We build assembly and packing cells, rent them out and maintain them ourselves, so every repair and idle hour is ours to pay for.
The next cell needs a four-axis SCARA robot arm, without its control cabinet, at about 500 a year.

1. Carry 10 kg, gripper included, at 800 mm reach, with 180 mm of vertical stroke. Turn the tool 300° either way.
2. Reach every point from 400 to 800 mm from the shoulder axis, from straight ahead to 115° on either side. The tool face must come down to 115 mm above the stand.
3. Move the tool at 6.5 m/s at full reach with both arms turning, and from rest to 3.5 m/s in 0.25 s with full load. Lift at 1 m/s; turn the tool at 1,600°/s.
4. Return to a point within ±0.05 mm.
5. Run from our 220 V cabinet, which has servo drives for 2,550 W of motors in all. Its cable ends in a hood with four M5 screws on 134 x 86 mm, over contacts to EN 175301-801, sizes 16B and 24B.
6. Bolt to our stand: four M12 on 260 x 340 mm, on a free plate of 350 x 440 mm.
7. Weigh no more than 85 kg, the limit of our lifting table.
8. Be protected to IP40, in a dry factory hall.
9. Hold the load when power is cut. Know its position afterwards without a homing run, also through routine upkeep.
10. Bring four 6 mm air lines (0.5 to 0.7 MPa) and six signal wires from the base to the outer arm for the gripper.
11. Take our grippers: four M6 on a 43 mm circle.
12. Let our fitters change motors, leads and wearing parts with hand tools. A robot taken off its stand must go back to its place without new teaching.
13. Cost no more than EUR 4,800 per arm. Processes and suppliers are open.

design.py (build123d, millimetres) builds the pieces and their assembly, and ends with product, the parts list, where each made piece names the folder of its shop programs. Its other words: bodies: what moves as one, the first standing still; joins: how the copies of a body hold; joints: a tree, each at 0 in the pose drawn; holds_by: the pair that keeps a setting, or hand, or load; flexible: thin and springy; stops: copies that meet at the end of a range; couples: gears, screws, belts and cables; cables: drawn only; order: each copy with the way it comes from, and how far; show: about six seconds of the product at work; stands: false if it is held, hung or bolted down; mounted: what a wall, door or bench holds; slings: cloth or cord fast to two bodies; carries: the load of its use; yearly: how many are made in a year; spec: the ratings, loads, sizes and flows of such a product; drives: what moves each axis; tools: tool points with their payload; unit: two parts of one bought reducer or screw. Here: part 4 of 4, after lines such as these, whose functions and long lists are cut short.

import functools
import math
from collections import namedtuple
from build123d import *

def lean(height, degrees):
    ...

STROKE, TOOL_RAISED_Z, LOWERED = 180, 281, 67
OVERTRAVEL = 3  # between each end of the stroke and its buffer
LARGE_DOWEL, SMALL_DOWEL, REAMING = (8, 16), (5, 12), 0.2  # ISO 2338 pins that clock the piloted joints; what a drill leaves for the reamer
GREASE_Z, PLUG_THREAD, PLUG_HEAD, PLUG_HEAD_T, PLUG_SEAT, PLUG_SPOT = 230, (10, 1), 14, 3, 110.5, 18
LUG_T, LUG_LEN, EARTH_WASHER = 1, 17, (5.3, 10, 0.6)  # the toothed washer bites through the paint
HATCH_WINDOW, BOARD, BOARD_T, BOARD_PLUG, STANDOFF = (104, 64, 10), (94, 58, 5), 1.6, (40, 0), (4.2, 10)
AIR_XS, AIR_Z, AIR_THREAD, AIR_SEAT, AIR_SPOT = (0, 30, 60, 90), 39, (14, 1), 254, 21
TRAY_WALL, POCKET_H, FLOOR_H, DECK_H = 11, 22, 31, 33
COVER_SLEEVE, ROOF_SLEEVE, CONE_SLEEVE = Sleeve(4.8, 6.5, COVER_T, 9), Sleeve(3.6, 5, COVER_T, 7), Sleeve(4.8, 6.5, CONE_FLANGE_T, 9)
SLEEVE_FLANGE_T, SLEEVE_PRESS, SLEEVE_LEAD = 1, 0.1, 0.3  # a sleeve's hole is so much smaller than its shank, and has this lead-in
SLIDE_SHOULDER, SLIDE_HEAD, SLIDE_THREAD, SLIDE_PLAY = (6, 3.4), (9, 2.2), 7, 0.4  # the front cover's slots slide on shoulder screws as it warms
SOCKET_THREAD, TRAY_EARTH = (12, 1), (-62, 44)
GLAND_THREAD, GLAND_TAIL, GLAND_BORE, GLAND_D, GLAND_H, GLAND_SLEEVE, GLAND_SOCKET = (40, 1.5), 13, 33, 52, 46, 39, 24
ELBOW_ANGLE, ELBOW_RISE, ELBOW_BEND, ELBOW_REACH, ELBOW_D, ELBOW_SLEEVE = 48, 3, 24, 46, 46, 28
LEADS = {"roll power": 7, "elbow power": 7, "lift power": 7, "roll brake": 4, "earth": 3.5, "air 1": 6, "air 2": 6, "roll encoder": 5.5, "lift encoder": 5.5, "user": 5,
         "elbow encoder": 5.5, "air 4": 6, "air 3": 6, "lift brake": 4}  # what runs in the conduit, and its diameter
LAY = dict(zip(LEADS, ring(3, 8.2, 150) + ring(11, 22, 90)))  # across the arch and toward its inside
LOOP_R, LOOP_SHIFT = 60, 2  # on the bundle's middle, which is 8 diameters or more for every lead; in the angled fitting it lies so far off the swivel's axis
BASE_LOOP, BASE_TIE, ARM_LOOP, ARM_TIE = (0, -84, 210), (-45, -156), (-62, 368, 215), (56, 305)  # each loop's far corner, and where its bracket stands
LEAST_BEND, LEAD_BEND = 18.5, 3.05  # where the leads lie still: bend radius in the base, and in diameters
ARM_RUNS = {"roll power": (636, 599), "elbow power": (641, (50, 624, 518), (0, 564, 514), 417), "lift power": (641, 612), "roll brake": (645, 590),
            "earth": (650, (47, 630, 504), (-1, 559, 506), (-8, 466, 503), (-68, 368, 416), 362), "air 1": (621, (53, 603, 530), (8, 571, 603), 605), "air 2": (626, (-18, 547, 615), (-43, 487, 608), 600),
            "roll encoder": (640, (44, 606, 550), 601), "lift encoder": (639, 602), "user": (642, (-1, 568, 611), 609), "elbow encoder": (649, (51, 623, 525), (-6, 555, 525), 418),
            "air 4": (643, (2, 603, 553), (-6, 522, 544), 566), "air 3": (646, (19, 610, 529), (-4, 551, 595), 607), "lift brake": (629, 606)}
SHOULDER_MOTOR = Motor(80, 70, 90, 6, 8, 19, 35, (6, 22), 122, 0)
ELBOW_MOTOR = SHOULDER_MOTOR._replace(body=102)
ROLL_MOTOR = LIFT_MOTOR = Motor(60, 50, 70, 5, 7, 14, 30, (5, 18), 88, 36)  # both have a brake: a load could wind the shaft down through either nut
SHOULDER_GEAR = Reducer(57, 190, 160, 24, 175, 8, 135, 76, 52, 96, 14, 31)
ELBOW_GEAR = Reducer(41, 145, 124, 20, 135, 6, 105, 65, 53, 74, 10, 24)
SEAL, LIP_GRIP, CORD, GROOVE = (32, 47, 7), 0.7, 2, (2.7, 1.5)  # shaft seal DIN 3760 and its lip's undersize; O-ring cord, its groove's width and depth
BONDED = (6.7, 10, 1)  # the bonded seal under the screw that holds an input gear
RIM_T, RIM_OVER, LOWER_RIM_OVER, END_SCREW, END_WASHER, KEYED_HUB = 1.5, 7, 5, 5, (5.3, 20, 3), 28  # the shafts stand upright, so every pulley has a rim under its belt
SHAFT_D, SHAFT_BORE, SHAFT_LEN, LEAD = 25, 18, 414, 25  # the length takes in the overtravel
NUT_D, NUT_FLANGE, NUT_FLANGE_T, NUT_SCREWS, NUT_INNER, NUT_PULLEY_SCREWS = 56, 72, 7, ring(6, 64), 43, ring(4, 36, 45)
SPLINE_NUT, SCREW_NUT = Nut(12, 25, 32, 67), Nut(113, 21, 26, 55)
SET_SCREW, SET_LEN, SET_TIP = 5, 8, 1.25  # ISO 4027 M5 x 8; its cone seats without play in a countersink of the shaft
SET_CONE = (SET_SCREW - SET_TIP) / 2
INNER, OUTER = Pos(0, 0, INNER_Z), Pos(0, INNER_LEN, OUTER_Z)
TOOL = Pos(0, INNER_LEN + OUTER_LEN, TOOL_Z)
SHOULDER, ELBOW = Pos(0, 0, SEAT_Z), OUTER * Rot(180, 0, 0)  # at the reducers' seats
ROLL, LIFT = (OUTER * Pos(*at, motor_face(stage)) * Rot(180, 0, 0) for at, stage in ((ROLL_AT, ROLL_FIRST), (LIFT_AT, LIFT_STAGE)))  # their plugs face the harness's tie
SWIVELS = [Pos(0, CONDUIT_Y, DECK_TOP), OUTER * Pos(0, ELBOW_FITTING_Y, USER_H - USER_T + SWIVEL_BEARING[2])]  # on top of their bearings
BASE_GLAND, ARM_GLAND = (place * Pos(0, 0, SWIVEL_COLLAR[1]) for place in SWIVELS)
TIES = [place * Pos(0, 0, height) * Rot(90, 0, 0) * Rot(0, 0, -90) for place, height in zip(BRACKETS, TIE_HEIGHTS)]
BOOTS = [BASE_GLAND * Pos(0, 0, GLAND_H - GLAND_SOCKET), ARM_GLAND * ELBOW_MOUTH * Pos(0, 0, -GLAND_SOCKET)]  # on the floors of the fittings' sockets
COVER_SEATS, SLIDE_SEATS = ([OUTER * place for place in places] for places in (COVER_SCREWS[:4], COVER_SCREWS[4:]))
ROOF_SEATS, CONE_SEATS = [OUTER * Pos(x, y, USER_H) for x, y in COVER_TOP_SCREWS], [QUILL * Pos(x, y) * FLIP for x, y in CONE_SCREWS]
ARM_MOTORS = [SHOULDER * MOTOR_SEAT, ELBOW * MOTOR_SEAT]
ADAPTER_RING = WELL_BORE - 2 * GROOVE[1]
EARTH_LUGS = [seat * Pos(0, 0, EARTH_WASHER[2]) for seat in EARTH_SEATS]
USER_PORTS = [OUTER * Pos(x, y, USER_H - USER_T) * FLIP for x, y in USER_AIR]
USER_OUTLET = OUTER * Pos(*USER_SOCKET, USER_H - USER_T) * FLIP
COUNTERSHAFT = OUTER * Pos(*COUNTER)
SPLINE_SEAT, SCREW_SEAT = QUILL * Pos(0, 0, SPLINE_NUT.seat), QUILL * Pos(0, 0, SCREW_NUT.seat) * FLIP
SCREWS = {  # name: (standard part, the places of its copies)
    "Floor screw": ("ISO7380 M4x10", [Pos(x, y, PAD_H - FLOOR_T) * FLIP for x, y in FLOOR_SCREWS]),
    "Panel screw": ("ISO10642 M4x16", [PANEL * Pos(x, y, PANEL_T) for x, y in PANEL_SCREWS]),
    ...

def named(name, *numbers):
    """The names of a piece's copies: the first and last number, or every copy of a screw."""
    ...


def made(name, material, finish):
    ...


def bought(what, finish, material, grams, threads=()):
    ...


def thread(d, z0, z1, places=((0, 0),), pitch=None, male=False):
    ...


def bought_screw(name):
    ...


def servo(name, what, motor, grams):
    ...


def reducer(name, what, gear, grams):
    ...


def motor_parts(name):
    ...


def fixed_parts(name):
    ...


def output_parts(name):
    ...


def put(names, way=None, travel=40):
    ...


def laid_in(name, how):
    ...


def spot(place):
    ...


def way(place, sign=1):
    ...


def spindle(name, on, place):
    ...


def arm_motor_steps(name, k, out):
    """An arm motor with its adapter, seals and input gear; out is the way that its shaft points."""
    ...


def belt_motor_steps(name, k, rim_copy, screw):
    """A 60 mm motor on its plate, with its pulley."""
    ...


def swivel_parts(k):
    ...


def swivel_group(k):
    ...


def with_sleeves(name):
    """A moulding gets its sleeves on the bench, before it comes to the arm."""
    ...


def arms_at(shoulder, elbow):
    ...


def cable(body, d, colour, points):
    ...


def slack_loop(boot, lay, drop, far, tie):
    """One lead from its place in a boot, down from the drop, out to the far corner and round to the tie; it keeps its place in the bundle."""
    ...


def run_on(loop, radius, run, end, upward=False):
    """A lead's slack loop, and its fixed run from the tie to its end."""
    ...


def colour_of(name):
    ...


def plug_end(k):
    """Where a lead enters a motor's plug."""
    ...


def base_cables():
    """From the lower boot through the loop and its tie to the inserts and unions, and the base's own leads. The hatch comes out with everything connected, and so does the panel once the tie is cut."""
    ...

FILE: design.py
def arm_cables():
    """From the upper boot round the fitting's bend, over the roll motor and through the loop to the tie, and back to the plugs, the earth lug and the user plate."""
    plugs = ("elbow power", "elbow encoder", "roll power", "roll encoder", "roll brake", "lift power", "lift encoder", "lift brake")
    ends = {**{name: plug_end(k) for k, name in enumerate(plugs, 2)}, "earth": spot(EARTH_LUGS[1] * Pos(LUG_LEN, 0, 2.5)), "user": spot(USER_OUTLET * Pos(0, 0, 12)),
            **{f"air {k}": spot(port * Pos(0, 0, 10)) for k, port in zip((4, 3, 2, 1), USER_PORTS)}}
    bend, far = (ARM_GLAND * Pos(0, LOOP_SHIFT, ELBOW_RISE + lean(ELBOW_BEND, ELBOW_ANGLE / 2) - lean(LOOP_SHIFT, 90 - ELBOW_ANGLE))).position, spot(OUTER * Pos(*ARM_LOOP))
    cables = []
    for name, d in LEADS.items():
        x, v = LAY[name]
        loop = slack_loop(BOOTS[1], (x, -v), [bend, (0, bend.Y, far[2])], far, TIES[1])
        cables.append(cable("outer arm", d, colour_of(name), run_on(loop, LEAD_BEND * d, ARM_RUNS[name], ends[name], name.startswith(("air", "user")))))
        for point in cables[-1]["through"][:3]:
            point[0] = "arm swivel"  # the bend turns with the fitting
    return cables


UP, DOWN, FRONT, REAR, RIGHT, LEFT = [0, 0, 1], [0, 0, -1], [0, 1, 0], [0, -1, 0], [1, 0, 0], [-1, 0, 0]
RED, CAST, BAR = "#e8191c paint", "aluminium A356", "aluminium 6061-T6"
SCREW_SPLINE = "ball screw spline 25 x 25 with rotary screw nut and rotary spline nut"
SWIVEL = "sealed ball bearing 6809-2RS, 45 x 58 x 7"
GLAND_SCREW = thread(GLAND_THREAD[0], 0, -GLAND_TAIL, pitch=GLAND_THREAD[1], male=True)
STEEL_DENSITY = 0.00785  # g/mm3
FLANK_SLEEVES, ROOF_SLEEVES = list(zip(named("Cover sleeve", 4), COVER_SEATS)), list(zip(named("Roof sleeve", 6), ROOF_SEATS))
SLEEVES = {"Rear cover": FLANK_SLEEVES[:2] + ROOF_SLEEVES[4:], "Front cover": FLANK_SLEEVES[2:] + ROOF_SLEEVES[:4], "Nose cone": list(zip(named("Cone sleeve", 6), CONE_SEATS))}

product = {
    "name": "Four-axis SCARA robot, 800 mm, 10 kg",
    "yearly": 500,
    "pieces": {
        **made("Base", CAST, RED), **made("Inner arm", CAST, RED), **made("Outer arm", CAST, RED),
        **made("Front cover", "ABS", "black plastic"), **made("Rear cover", "ABS", "black plastic"), **made("Nose cone", "ABS", "black plastic"),
        **made("Floor cover", "steel DC01", "zinc steel"), **made("Rear panel", BAR, "#26282b paint"), **made("Bumper core", "alloy steel 42CrMo4", "zinc steel"),
        **made("Hatch", "steel DC01", RED), **made("Battery board", "FR4", "green plastic"), **made("Rating plate", "aluminium 5052-H32", "aluminium"),
        **made("Conduit flange", "steel DC01", "blackened steel"), **made("Shoulder bumper", "TPU", "#e0701a plastic"), **made("Elbow bumper", "TPU", "#e0701a plastic"),
        **made("Motor adapter", BAR, "aluminium"), **made("Shoulder lid", "aluminium 5052-H32", "aluminium"), **made("Elbow disc", "aluminium 5052-H32", "aluminium"),
        **made("Belt cover", "stainless steel 304", "stainless steel"), **made("Conduit leg", "mild steel S235", "zinc steel"), **made("User plate", BAR, "#26282b paint"),
        **made("Motor plate", "mild steel S235", "zinc steel"), **made("Bearing block", BAR, "aluminium"), **made("Countershaft", "steel C45", "steel"),
        **made("Roll motor pulley", BAR, "aluminium"), **made("Lift motor pulley", BAR, "aluminium"), **made("Counter wheel", BAR, "aluminium"),
        **made("Counter pinion", BAR, "aluminium"), **made("Spline pulley", BAR, "aluminium"), **made("Screw pulley", BAR, "aluminium"),
        **made("Small rim", "steel DC01", "zinc steel"), **made("Large rim", "steel DC01", "zinc steel"),
        **made("Nut housing", BAR, "aluminium"), **made("Lower buffer", "TPU", "black plastic"), **made("Upper buffer", "TPU", "black plastic"),
        **made("Tool flange", "steel C45", "nickel"), **made("Top collar", "steel C45", "nickel"),
        **made("Shoulder clamp plate", "steel C45", "blackened steel"), **made("Elbow clamp plate", "steel C45", "blackened steel"),
        **made("Swivel sleeve", "steel C45", "blackened steel"), **made("Cable bracket", "steel DC01", "zinc steel"), **made("Bearing keeper", "steel DC01", "zinc steel"),
        **servo("Shoulder", "AC servo motor 80 frame 220 V 1000 W 3.18 N m 3000 rpm with 17-bit absolute encoder", SHOULDER_MOTOR, (750, 1650, 950, 150)),
        **servo("Elbow", "AC servo motor 80 frame 220 V 750 W 2.39 N m 3000 rpm with 17-bit absolute encoder", ELBOW_MOTOR, (680, 1270, 800, 150)),
        **servo("Roll", "AC servo motor 60 frame 220 V 400 W 1.27 N m 3000 rpm with 24 V brake and 17-bit absolute encoder", ROLL_MOTOR, (360, 530, 390, 100, 470)),
        **servo("Lift", "AC servo motor 60 frame 220 V 400 W 1.27 N m 3000 rpm with 24 V brake and 17-bit absolute encoder", LIFT_MOTOR, (360, 530, 390, 100, 470)),
        **reducer("Shoulder", "cycloidal reducer 40E ratio 57", SHOULDER_GEAR, (3300, 3500, 350, 750, 170, 370)),
        **reducer("Elbow", "cycloidal reducer 20E ratio 41", ELBOW_GEAR, (1800, 1650, 220, 350, 120, 360)),
        "Shaft": bought(SCREW_SPLINE, "chrome", "steel", 750),
        "Nut bearing": bought(SCREW_SPLINE, "steel", "steel", 22),
        "Spline nut ring": bought(SCREW_SPLINE, "steel", "steel", 250),
        "Spline nut": bought(SCREW_SPLINE, "steel", "steel", 500, thread(5, SPLINE_NUT.face, SPLINE_NUT.face - 12, NUT_PULLEY_SCREWS)),
        "Screw nut ring": bought(SCREW_SPLINE, "steel", "steel", 230),
        "Screw nut": bought(SCREW_SPLINE, "steel", "steel", 420, thread(5, SCREW_NUT.face, SCREW_NUT.face - 12, NUT_PULLEY_SCREWS)),
        # High-torque belts, good for 290 N at 9 wide and 535 N at 15. The peaks pull 133 N in the first roll belt, 342 N in the second and 120 N in the lift's
        "First roll belt": bought("high-torque toothed belt HTD 540-5M-9 CXP", "black rubber", "rubber CR", 20),
        "Second roll belt": bought("high-torque toothed belt HTD 540-5M-15 CXP", "black rubber", "rubber CR", 33),
        "Lift belt": bought("high-torque toothed belt HTD 740-5M-9 CXP", "black rubber", "rubber CR", 27),
        "Bearing inner ring": {"bought": "BEARING 6204"}, "Bearing outer ring": {"bought": "BEARING 6204"},
        "Bearing spacer": bought("shim ring DIN 988 37 x 47 x 2", "steel", "steel", 10), "Shaft spacer": bought("shim ring DIN 988 20 x 28 x 2", "steel", "steel", 5),
        "Circlip": {**bought("circlip DIN 472 47 x 1.75", "blackened steel", "spring steel", 7), "flexible": True},
        "Swivel inner ring": bought(SWIVEL, "steel", "steel", 14), "Swivel outer ring": bought(SWIVEL, "steel", "steel", 26),
        "Snap ring": {**bought("snap ring SW 45 x 1.5", "blackened steel", "spring steel", 4), "flexible": True},
        "Large dowel": {"bought": "ISO2338 {}x{}".format(*LARGE_DOWEL)}, "Small dowel": {"bought": "ISO2338 {}x{}".format(*SMALL_DOWEL)},
        "Large key": bought("parallel key DIN 6885 A 6 x 6 x 22", "steel", "steel", 6),
        "Small key": bought("parallel key DIN 6885 A 5 x 5 x 18", "steel", "steel", 3),
        "Short key": bought("parallel key DIN 6885 A 6 x 6 x 18", "steel", "steel", 5),
        "Shaft seal": bought("shaft seal DIN 3760 32 x 47 x 7", "black rubber", "rubber NBR", 12),
        "Adapter O-ring": {"bought": f"ORING {ADAPTER_RING:g}x{CORD}"},
        "Grease plug": bought("screw plug DIN 908 M10 x 1 with seal", "zinc steel", "steel", 7, thread(PLUG_THREAD[0], 0, -8, pitch=PLUG_THREAD[1], male=True)),
        "Air fitting": bought("push-in bulkhead union for 6 mm tube, M14 x 1, 10 bar", "nickel", "brass", 24, thread(AIR_THREAD[0], 0, -14, pitch=AIR_THREAD[1], male=True)),
        "User socket": bought("panel socket, 6 poles, M12 x 1, 24 V 2 A", "nickel", "brass", 14, thread(SOCKET_THREAD[0], 0, -15, pitch=SOCKET_THREAD[1], male=True)),
        "Signal insert": bought("heavy-duty connector insert size 16B, 40 poles, 10 A", "#4a1012 plastic", "PC", 70),
        "Power insert": bought("heavy-duty connector insert size 24B, 24 poles and earth, 500 V 16 A", "#4a1012 plastic", "PC", 120),
        "Motor plug": bought("keyed servo motor plug, 250 V 15 A", "black plastic", "PA6", 8),
        "Earth lug": bought("ring terminal M5, 2.5 mm2", "tin", "copper", 2),
        "Earth washer": bought("serrated lock washer DIN 6798 A 5.3", "zinc steel", "spring steel", 0.3),
        "Bumper sleeve": bought("spacer sleeve 3.2 x 4.5 x 5", "zinc steel", "steel", 0.4),
        **{name: bought("knurled heat-set compression limiter {:g} x {:g} x {:g} with flange {:g} x {:g}, black nickel".format(*sizes, SLEEVE_FLANGE_T), "blackened steel", "brass", grams)
           for name, sizes, grams in (("Cover sleeve", COVER_SLEEVE, 0.8), ("Roof sleeve", ROOF_SLEEVE, 0.5), ("Cone sleeve", CONE_SLEEVE, 0.7))},
        "Black cover screw": bought("low-head shoulder screw M4, shoulder {:g} x {:g}, with nylon locking patch DIN 267-28".format(*SLIDE_SHOULDER), "blackened steel", "steel", 2.4,
                                    thread(4, 0, -SLIDE_THREAD, male=True)),
        "End washer": bought("hardened shaft end washer {:g} x {:g} x {:g}, 45 HRC".format(*END_WASHER), "blackened steel", "steel", 7),
        "Set screw": bought("cone point set screw ISO 4027 M5 x 8, 45H", "zinc steel", "steel", 1, thread(SET_SCREW, SET_LEN - SET_CONE, 0, male=True)),
        "Input screw seal": bought("bonded seal {:g} x {:g} x {:g}, steel and NBR".format(*BONDED), "zinc steel", "steel", 0.3),
        "Standoff": {"bought": f"STANDOFF M3x{STANDOFF[1]}"}, "Washer": {"bought": "ISO7089 M5"},
        "Straight gland": bought("conduit fitting AD42.5 with locking clip, straight, M40 x 1.5", "black plastic", "PA6", 55, GLAND_SCREW),
        "Elbow gland": bought("conduit fitting AD42.5 with locking clip, angled, M40 x 1.5", "black plastic", "PA6", 85, GLAND_SCREW),
        "Cable tie": bought("cable tie 4.8 x 200", "black plastic", "PA6", 1),
        "Harness": bought("robot cable harness, 220 V 15 A, for torsion of 360 degrees a metre, with four 6 mm air tubes and two loose split boots", "black rubber", "rubber", 700),
        "Conduit": {**bought("flexible corrugated conduit AD42.5", "black plastic", "PA6", 150), "flexible": True},
        **{name: bought_screw(name) for name in SCREWS},
    },
    "bodies": {
        "base": ["Base-1"],
        "shoulder motor": ["Shoulder rotor-1", "Large key-1", "Shoulder input gear-1", "Input screw seal-1", "Input screw-1"],
        "inner arm": ["Inner arm-1", "Shoulder lid-1", "Elbow disc-1", "Elbow bumper-1", "Bumper core-1", "Post screw-1", *named("Lid screw"), "Shoulder face O-ring-1", "Elbow face O-ring-1",
                      *output_parts("Shoulder"), *output_parts("Elbow"), *named("Shoulder output screw"), *named("Elbow output screw"),
                      *named("Shoulder screw seal", 6), *named("Elbow screw seal", 6), *named("Grease plug", 3, 4), "Shoulder clamp plate-1", "Elbow clamp plate-1", *named("Large dowel", 2)],
        "outer arm": ["Outer arm-1", "Belt cover-1", "Nose cone-1", "Front cover-1", "Rear cover-1", "User plate-1", "User socket-1", "Swivel outer ring-2", "Bearing keeper-1", "Cable bracket-2", "Cable tie-2", "Grease plug-2",
                      "Earth washer-2", "Earth lug-2", "Earth screw-2", "Motor adapter-2", "Shaft seal-2", "Adapter O-ring-2", "Elbow case O-ring-1", "Bearing block-1", "Bearing spacer-1", "Circlip-1", "Nut housing-1",
                      "Spline nut ring-1", "Screw nut ring-1", *named("Nut bearing", 4), *named("Small dowel", 2, 3), "Small dowel-5", *named("Bracket screw", 3, 4), "First roll belt-1", "Second roll belt-1", "Lift belt-1",
                      *fixed_parts("Elbow"), *motor_parts("Elbow"), *motor_parts("Roll"), *motor_parts("Lift"), *named("Air fitting", 5, 8), *named("Conduit leg", 2), *named("Motor plate", 2),
                      *named("Bearing outer ring", 2), *named("Motor plug", 3, 10), *named("Washer", 12), *named("Adapter screw", 5, 8), *named("Motor screw", 5, 8),
                      *named("Cover sleeve", 4), *named("Roof sleeve", 6), *named("Cone sleeve", 6), *named("Black cover screw", 4),
                      *[copy for name in ("Elbow case screw", "Belt cover screw", "Belt cover button", "Cone screw", "Nut screw", "Housing screw", "Small motor screw", "Slot screw", "Leg screw",
                                          "User plate screw", "Keeper screw", "Cover screw", "Roof screw") for copy in named(name)]],
        "elbow motor": ["Elbow rotor-1", "Large key-2", "Elbow input gear-1", "Input screw seal-2", "Input screw-2"],
        "roll motor": ["Roll rotor-1", "Small key-1", "Roll motor pulley-1", "Small rim-1", "End washer-1", "End screw-1"],
        "countershaft": ["Countershaft-1", "Counter wheel-1", "Counter pinion-1", *named("Bearing inner ring", 2), "Shaft spacer-1", "Short key-1", "Small rim-2", "End washer-2", "End screw-2",
                         *named("Wheel screw")],
        "spline nut": ["Spline nut-1", "Spline pulley-1", "Lower buffer-1", *named("Spline pulley screw")],
        "lift motor": ["Lift rotor-1", "Small key-2", "Lift motor pulley-1", "Large rim-1", "End washer-3", "End screw-3"],
        "screw nut": ["Screw nut-1", "Screw pulley-1", "Upper buffer-1", *named("Screw pulley screw")],
        "shaft": ["Shaft-1", "Tool flange-1", "Top collar-1", *named("Set screw", 2), *named("Clamp screw")],
        "base swivel": [*swivel_parts(1), "Straight gland-1"],
        "arm swivel": [*swivel_parts(2), "Elbow gland-1"],
    },
    "joins": [
        *[[standoff, "Hatch-1", "press"] for standoff in named("Standoff", 4)],  # self-clinching: the sheet flows into a groove under the head
        *[[sleeve, f"{name}-1", "press"] for name, sleeves in SLEEVES.items() for sleeve, _ in sleeves],
        *[[f"Shaft seal-{k}", f"Motor adapter-{k}", "press"] for k in (1, 2)],
        *[[f"Bearing inner ring-{k}", "Countershaft-1", "press"] for k in (1, 2)], ["Counter pinion-1", "Countershaft-1", "press"],
        *[[f"Swivel inner ring-{k}", f"Swivel sleeve-{k}", "press"] for k in (1, 2)], *[[f"Snap ring-{k}", f"Swivel sleeve-{k}", "snap"] for k in (1, 2)],
        *[[dowel, part, "press"] for dowel, part in zip(named("Large dowel", 2), ("Shoulder carrier-1", "Elbow carrier-1"))],
        *[[dowel, part, "press"] for dowel, part in zip(named("Small dowel", 5), ("Base-1", "Outer arm-1", "Outer arm-1", "Shoulder reducer case-1", "Elbow reducer case-1"))],
        # The plugs are pushed in and locked by their coupling nuts
        *[[f"Motor plug-{k + 1}", part, "press"] for k, part in enumerate([f"{name} {part}-1" for name in ("Shoulder", "Elbow", "Roll", "Lift") for part in ("motor case", "encoder") + ("brake",) * (name in ("Roll", "Lift"))])],
        ["Circlip-1", "Bearing block-1", "snap"], ["Elbow bumper-1", "Bumper core-1", "snap"], ["Lower buffer-1", "Spline nut-1", "press"], ["Upper buffer-1", "Screw nut-1", "press"],
        ["Tool flange-1", "Shaft-1", "clamp"], ["Top collar-1", "Shaft-1", "clamp"],  # a cone point in the shaft clocks each, and backs up its clamp
        # Each fitting's clip catches in a corrugation of the conduit
        ["Conduit-1", "Straight gland-1", "clamp"], ["Conduit-1", "Elbow gland-1", "clamp"],
        # The harness's boots turn with the fittings, clear of the leads; beyond each slack loop a tie holds the leads to a bracket
        ["Harness-1", "Straight gland-1", "press"], ["Harness-1", "Elbow gland-1", "press"], *[[f"Cable tie-{k}", f"Cable bracket-{k}", "tie"] for k in (1, 2)],
    ],
    # The ranges are the controller's. The arms meet their bumpers 2.5 degrees beyond them; behind the shoulder's pads the deck itself is the hard stop.
    # The controller also keeps the tool 350 from the shoulder's axis, and the outer arm off the conduit's foot:
    # with the shoulder past 90 degrees the elbow turns no more than 110 the same way. The conduit then stays 30 clear, and bends to no less than R130.
    "joints": [
        {"name": "shoulder", "type": "hinge", "on": "base", "moves": "inner arm", "at": spot(SHOULDER), "axis": UP, "range": [-130, 130]},
        {"name": "elbow", "type": "hinge", "on": "inner arm", "moves": "outer arm", "at": spot(ELBOW), "axis": UP, "range": [-140, 140]},
        {"name": "roll", "type": "hinge", "on": "outer arm", "moves": "spline nut", "at": spot(SPLINE_SEAT), "axis": UP, "range": [-360, 360]},
        {"name": "lift", "type": "slide", "on": "spline nut", "moves": "shaft", "at": spot(SPLINE_SEAT), "axis": UP, "range": [LOWERED - STROKE, LOWERED]},
        spindle("shoulder motor", "base", ARM_MOTORS[0]), spindle("elbow motor", "outer arm", ARM_MOTORS[1]), spindle("roll motor", "outer arm", ROLL),
        spindle("countershaft", "outer arm", COUNTERSHAFT * Pos(0, 0, DECK_H)), spindle("lift motor", "outer arm", LIFT), spindle("screw nut", "outer arm", SCREW_SEAT),
        # The conduit turns the swivels, as far as the arms' ranges take its ends
        {**spindle("base swivel", "base", SWIVELS[0]), "range": [-105, 105], "holds_by": "load"}, {**spindle("arm swivel", "outer arm", SWIVELS[1]), "range": [-170, 170], "holds_by": "load"},
    ],
    # The buffers stand clear of the stroke, and catch the shaft only if it overruns
    "stops": [{"joint": "lift", "at": LOWERED + OVERTRAVEL, "between": ["Tool flange-1", "Lower buffer-1"]},
              {"joint": "lift", "at": LOWERED - STROKE - OVERTRAVEL, "between": ["Top collar-1", "Upper buffer-1"]}],
    "couples": [
        {"follows": "shoulder motor", "drive": "shoulder", "ratio": SHOULDER_GEAR.ratio, "between": ["Shoulder input gear-1", "Shoulder carrier-1"], "unit": True},
        {"follows": "elbow motor", "drive": "elbow", "ratio": -ELBOW_GEAR.ratio, "between": ["Elbow input gear-1", "Elbow carrier-1"], "unit": True},
        {"follows": "countershaft", "drive": "roll", "between": ["Counter pinion-1", "Spline pulley-1"], "belt": "Second roll belt-1"},
        {"follows": "roll motor", "drive": "countershaft", "between": ["Roll motor pulley-1", "Counter wheel-1"], "belt": "First roll belt-1"},
        # The screw nut and its motor also follow the roll, turn for turn of the shaft, to keep the height
        {"follows": "screw nut", "drive": "lift", "ratio": -360 / LEAD, "between": ["Screw nut-1", "Shaft-1"], "unit": True},
        {"follows": "lift motor", "drive": "screw nut", "between": ["Lift motor pulley-1", "Screw pulley-1"], "belt": "Lift belt-1"},
    ],
    # Motor torque x ratio x efficiency (0.8 in the reducers, 0.9 in belts and screw); the peak is three times as much, but the controller limits the roll's to twice
    "drives": [
        {"joint": "shoulder", "by": ["Shoulder stator-1", "Shoulder rotor-1"], "rated": 145, "peak": 435, "speed": 300},
        {"joint": "elbow", "by": ["Elbow stator-1", "Elbow rotor-1"], "rated": 78, "peak": 235, "speed": 473.5},
        {"joint": "lift", "by": ["Lift stator-1", "Lift rotor-1"], "rated": 315, "peak": 945, "speed": 1134, "brake": True, "with": "roll"},
        {"joint": "roll", "by": ["Roll stator-1", "Roll rotor-1"], "rated": 10.9, "peak": 21.8, "speed": 1875, "brake": True},
    ],
    "tools": [{"on": "Tool flange-1", "at": spot(TOOL), "payload_kg": 10}],
    "slings": [["Conduit-1", "base swivel", "arm swivel"], ["Harness-1", "base swivel", "arm swivel"]],
    # The cabinet (220 V, 4.3 kVA) holds the four servo drives, the 24 V supply and the two-channel stop circuit, which cuts the drives and drops the brakes.
    # It also holds the mains breaker and the 24 V fuse, and each drive trips on its motor's overload. The closed motors give their heat to the castings through their flanges.
    # Its cable ends in a hood that is bolted to the panel's four M5 holes and closes the cut-out.
    # Rail             source                   volts, amps (peak)   way
    # shoulder motor   drive 1, power insert    3 x 220 V, 5 (15)    its own lead in the base
    # elbow motor      drive 2, power insert    3 x 220 V, 4.2 (13)  "elbow power" in the harness
    # lift motor       drive 3, power insert    3 x 220 V, 2.6 (8)   "lift power"
    # roll motor       drive 4, power insert    3 x 220 V, 2.6 (5.2) "roll power"
    # two brakes       brake relay, power insert  24 V, 0.3 each     "lift brake", "roll brake"
    # four encoders    their drives, signal insert  5 V, 0.1 each    the shoulder's own lead; "elbow encoder", "lift encoder", "roll encoder"
    # encoder back-up  battery board            3.6 V, 0.1 mA each   a fuse and a diode at each cell; one lead to the signal insert, and on in the encoders' leads
    # user signals     cabinet, signal insert   24 V, 2              "user", to the six-pole socket
    # earth            power insert             2.5 mm2              a lead to the base's lug; "earth" to the outer arm's; the inner arm holds nothing live
    # air              four unions at the rear  0.5 to 0.7 MPa       "air 1" to "air 4", to the user plate
    "cables": base_cables() + arm_cables(),
    # The belts are endless: each is slipped over its pulleys while its plate, block or housing is loose, and is then pulled taut in the slots, not wound
    "order": [
        # Base and shoulder
        put("Base-1"), put("Small dowel-1", DOWN, 240),
        {"group": "shoulder reducer", "steps": [put(fixed_parts("Shoulder") + output_parts("Shoulder")), laid_in("Shoulder case O-ring-1", "opened"), put("Shoulder face O-ring-1", UP, 10),
                                                put("Large dowel-1", UP), put("Small dowel-4", DOWN)]},
        put("@shoulder reducer", UP, 80), put(named("Shoulder case screw"), UP, 70),
        {"group": "shoulder drive", "steps": arm_motor_steps("Shoulder", 1, UP)},
        put("@shoulder drive", DOWN, 360), put(named("Adapter screw", 4), DOWN, 250),
        put(named("Air fitting", 4), REAR), put("Grease plug-1", LEFT), put("Rating plate-1", LEFT), put(named("Label screw"), LEFT),
        put(named("Shoulder bumper", 2), UP), put(named("Bumper sleeve", 4), UP), put(named("Bumper screw"), UP),
        swivel_group(1), put("@swivel 1", UP), put("Conduit flange-1", UP), put(named("Flange screw"), UP), put("Straight gland-1", UP),
        put("Cable bracket-1", DOWN, 280), put(named("Bracket screw", 2), DOWN, 280),
        # Inner arm; grease holds the screws' O-rings in their seats
        {"group": "inner arm", "steps": [put("Inner arm-1"), put(named("Shoulder screw seal", 6), DOWN, 70), put(named("Elbow screw seal", 6), UP, 60)]},
        put("@inner arm", UP, 90), put("Shoulder clamp plate-1", UP), put(named("Shoulder output screw"), UP, 70), put("Grease plug-3", UP),
        put("Shoulder lid-1", UP), put(named("Lid screw", 4), UP), put("Bumper core-1", UP, 50), put("Post screw-1", UP, 90), put("Elbow bumper-1", UP, 50),
        # The outer arm is built on the bench
        {"group": "outer arm", "steps": [
            put("Outer arm-1"), put(named("Small dowel", 2, 3), UP),
            {"group": "elbow reducer", "steps": [put(fixed_parts("Elbow") + output_parts("Elbow")), laid_in("Elbow case O-ring-1", "opened"), put("Elbow face O-ring-1", DOWN, 10),
                                                 put("Large dowel-2", DOWN), put("Small dowel-5", UP)]},
            put("@elbow reducer", DOWN, 80), put(named("Elbow case screw"), DOWN, 70),
            {"group": "elbow drive", "steps": arm_motor_steps("Elbow", 2, DOWN)},
            put("@elbow drive", UP, 160), put(named("Adapter screw", 5, 8), UP, 170), put("Grease plug-2", REAR),
            put(["Spline nut ring-1", "Spline nut-1", *named("Nut bearing", 2)], DOWN, 80), put(named("Nut screw", 6), DOWN, 70),
            put("Spline pulley-1", UP, 80), put(named("Spline pulley screw"), UP, 70),
            # The shaft is pressed into the lower bearing while a tube can still back its inner ring; the upper bearing is then pressed on against the shaft's flange
            {"group": "countershaft", "steps": [
                put("Bearing block-1"), put(["Bearing inner ring-1", "Bearing outer ring-1"], UP), put("Countershaft-1", DOWN, 70),
                put(["Bearing spacer-1", "Shaft spacer-1"], UP), put(["Bearing inner ring-2", "Bearing outer ring-2"], UP), put("Circlip-1", UP), {"put": ["Short key-1"], "path": [[5, 0, 0], [0, 0, 30]]},
                put("Counter pinion-1", UP), put("Small rim-2", UP), put("End washer-2", UP), put("End screw-2", UP)]},
            put("@countershaft", UP, 100), laid_in("Second roll belt-1", "wound"), put(named("Washer", 9, 12), UP, 70), put(named("Slot screw", 9, 12), UP, 70),
            {"group": "roll drive", "steps": belt_motor_steps("Roll", 1, "Small rim-1", 1)},
            # The first belt can't pass between the wheel's rim and the pocket's wall, so the wheel is pushed up into the slack belt
            put("@roll drive", UP, 110), laid_in("First roll belt-1", "wound"), put("Counter wheel-1", DOWN), put(named("Wheel screw"), DOWN),
            put(named("Washer", 4), UP, 140), put(named("Slot screw", 4), UP, 140),
            put("Cable bracket-2", UP, 60), put(named("Bracket screw", 3, 4), UP, 200),
            # The screw nut stays on its shaft, which keeps its balls in
            {"group": "screw nut", "steps": [put("Nut housing-1"), put(["Screw nut ring-1", "Screw nut-1", *named("Nut bearing", 3, 4), "Shaft-1"], UP, 280), put(named("Nut screw", 7, 12), UP, 180),
                                             put("Screw pulley-1", DOWN, 260), put(named("Screw pulley screw"), DOWN, 260), put("Upper buffer-1", UP, 160)]},
            put("@screw nut", UP, 360),
            {"group": "lift drive", "steps": belt_motor_steps("Lift", 2, "Large rim-1", 3)},
            put("@lift drive", UP, 60), laid_in("Lift belt-1", "wound"), put(named("Housing screw"), UP, 190), put(named("Washer", 5, 8), UP, 180), put(named("Slot screw", 5, 8), UP, 180),
            put("Lower buffer-1", DOWN, 140), put("Belt cover-1", DOWN), put(named("Belt cover screw") + named("Belt cover button"), DOWN),
            with_sleeves("Nose cone"), put("@nose cone", DOWN, 160), put(named("Cone screw"), DOWN),
            put("Tool flange-1", DOWN), put("Top collar-1", UP), put(named("Set screw", 2), FRONT), put(named("Clamp screw"), REAR),
            put(named("Conduit leg", 2), UP, 60), put(named("Leg screw"), UP, 270),
            {"group": "user plate", "steps": [put("User plate-1"), put(named("Air fitting", 5, 8) + ["User socket-1"], DOWN), swivel_group(2), put("@swivel 2", DOWN),
                                              put("Bearing keeper-1", DOWN), put(named("Keeper screw"), DOWN), put("Elbow gland-1", UP)]},
            put("@user plate", UP), put(named("User plate screw"), UP)]},
        put("@outer arm", UP, 90), put("Elbow clamp plate-1", DOWN), put(named("Elbow output screw"), DOWN, 60), put("Grease plug-4", DOWN),
        put("Elbow disc-1", DOWN), put(named("Lid screw", 5, 8), DOWN),
        # Harness, then the covers. The conduit is bent and pushed into its two fittings, not threaded
        # The harness comes wired. Its leads go through conduit and fittings one by one, each 15 mm plug first through the 33 mm way, and the air tubes last.
        # Only then are the split boots laid round them and pushed in, before the conduit is clipped; it is changed the same way. The base's loop is tied once the panel is on
        laid_in("Conduit-1", "threaded"), laid_in("Harness-1", "threaded"), laid_in("Cable tie-2", "tied"),
        put(named("Motor plug", 2), REAR, 15), {"put": named("Motor plug", 3, 4), "path": [[0, 76, 0], [200, 0, 0]]}, put(named("Motor plug", 5, 10), FRONT, 15),
        put("Earth washer-1", DOWN, 230), put("Earth lug-1", DOWN, 230), put("Earth screw-1", DOWN, 240), put("Earth washer-2", UP, 60), put("Earth lug-2", UP, 60), put("Earth screw-2", UP, 60),
        {"group": "connector", "steps": [put("Rear panel-1"), put(["Signal insert-1", "Power insert-1"], FRONT), put(named("Insert screw"), FRONT)]},
        put("@connector", REAR, 60), put(named("Panel screw"), REAR), laid_in("Cable tie-1", "tied"),

        {"group": "hatch", "steps": [put("Hatch-1"), put(named("Standoff", 4), RIGHT), put("Battery board-1", LEFT), put(named("Board screw"), LEFT)]},
        put("@hatch", RIGHT), put(named("Hatch screw"), RIGHT), put("Floor cover-1", DOWN), put(named("Floor screw"), DOWN),
        with_sleeves("Front cover"), put("@front cover", UP, 260), with_sleeves("Rear cover"), put("@rear cover", REAR, 140),
        *[put(screw, way(seat), 20) for screw, seat in zip(named("Cover screw") + named("Black cover screw", 4), COVER_SEATS + SLIDE_SEATS)],
        put(named("Roof screw"), UP, 20),
    ],
    "show": [
        {"move": {**arms_at(-30, -45), "lift": 60, "roll": 75}, "seconds": 1.0},
        {"move": {"lift": -105}, "seconds": 0.6}, {"move": {"lift": 60}, "seconds": 0.6},
        {"move": {**arms_at(35, 50), "roll": -180}, "seconds": 1.6},
        {"move": {"lift": -105}, "seconds": 0.6}, {"move": {"lift": 60}, "seconds": 0.6},
        {"move": {**arms_at(0, 0), "lift": 0, "roll": 0}, "seconds": 1.0},
    ],
    "stands": False,
    "mounted": ["Base-1"],
    "carries": [{"on": ["Tool flange-1"], "newtons": 98}],
    "spec": {"grams": 73000, "volts": 220, "watts": 2550, "ip": 40, "mates": [["Tool flange-1", "PCD 43"], ["Tool flange-1", "M6"]]},
}
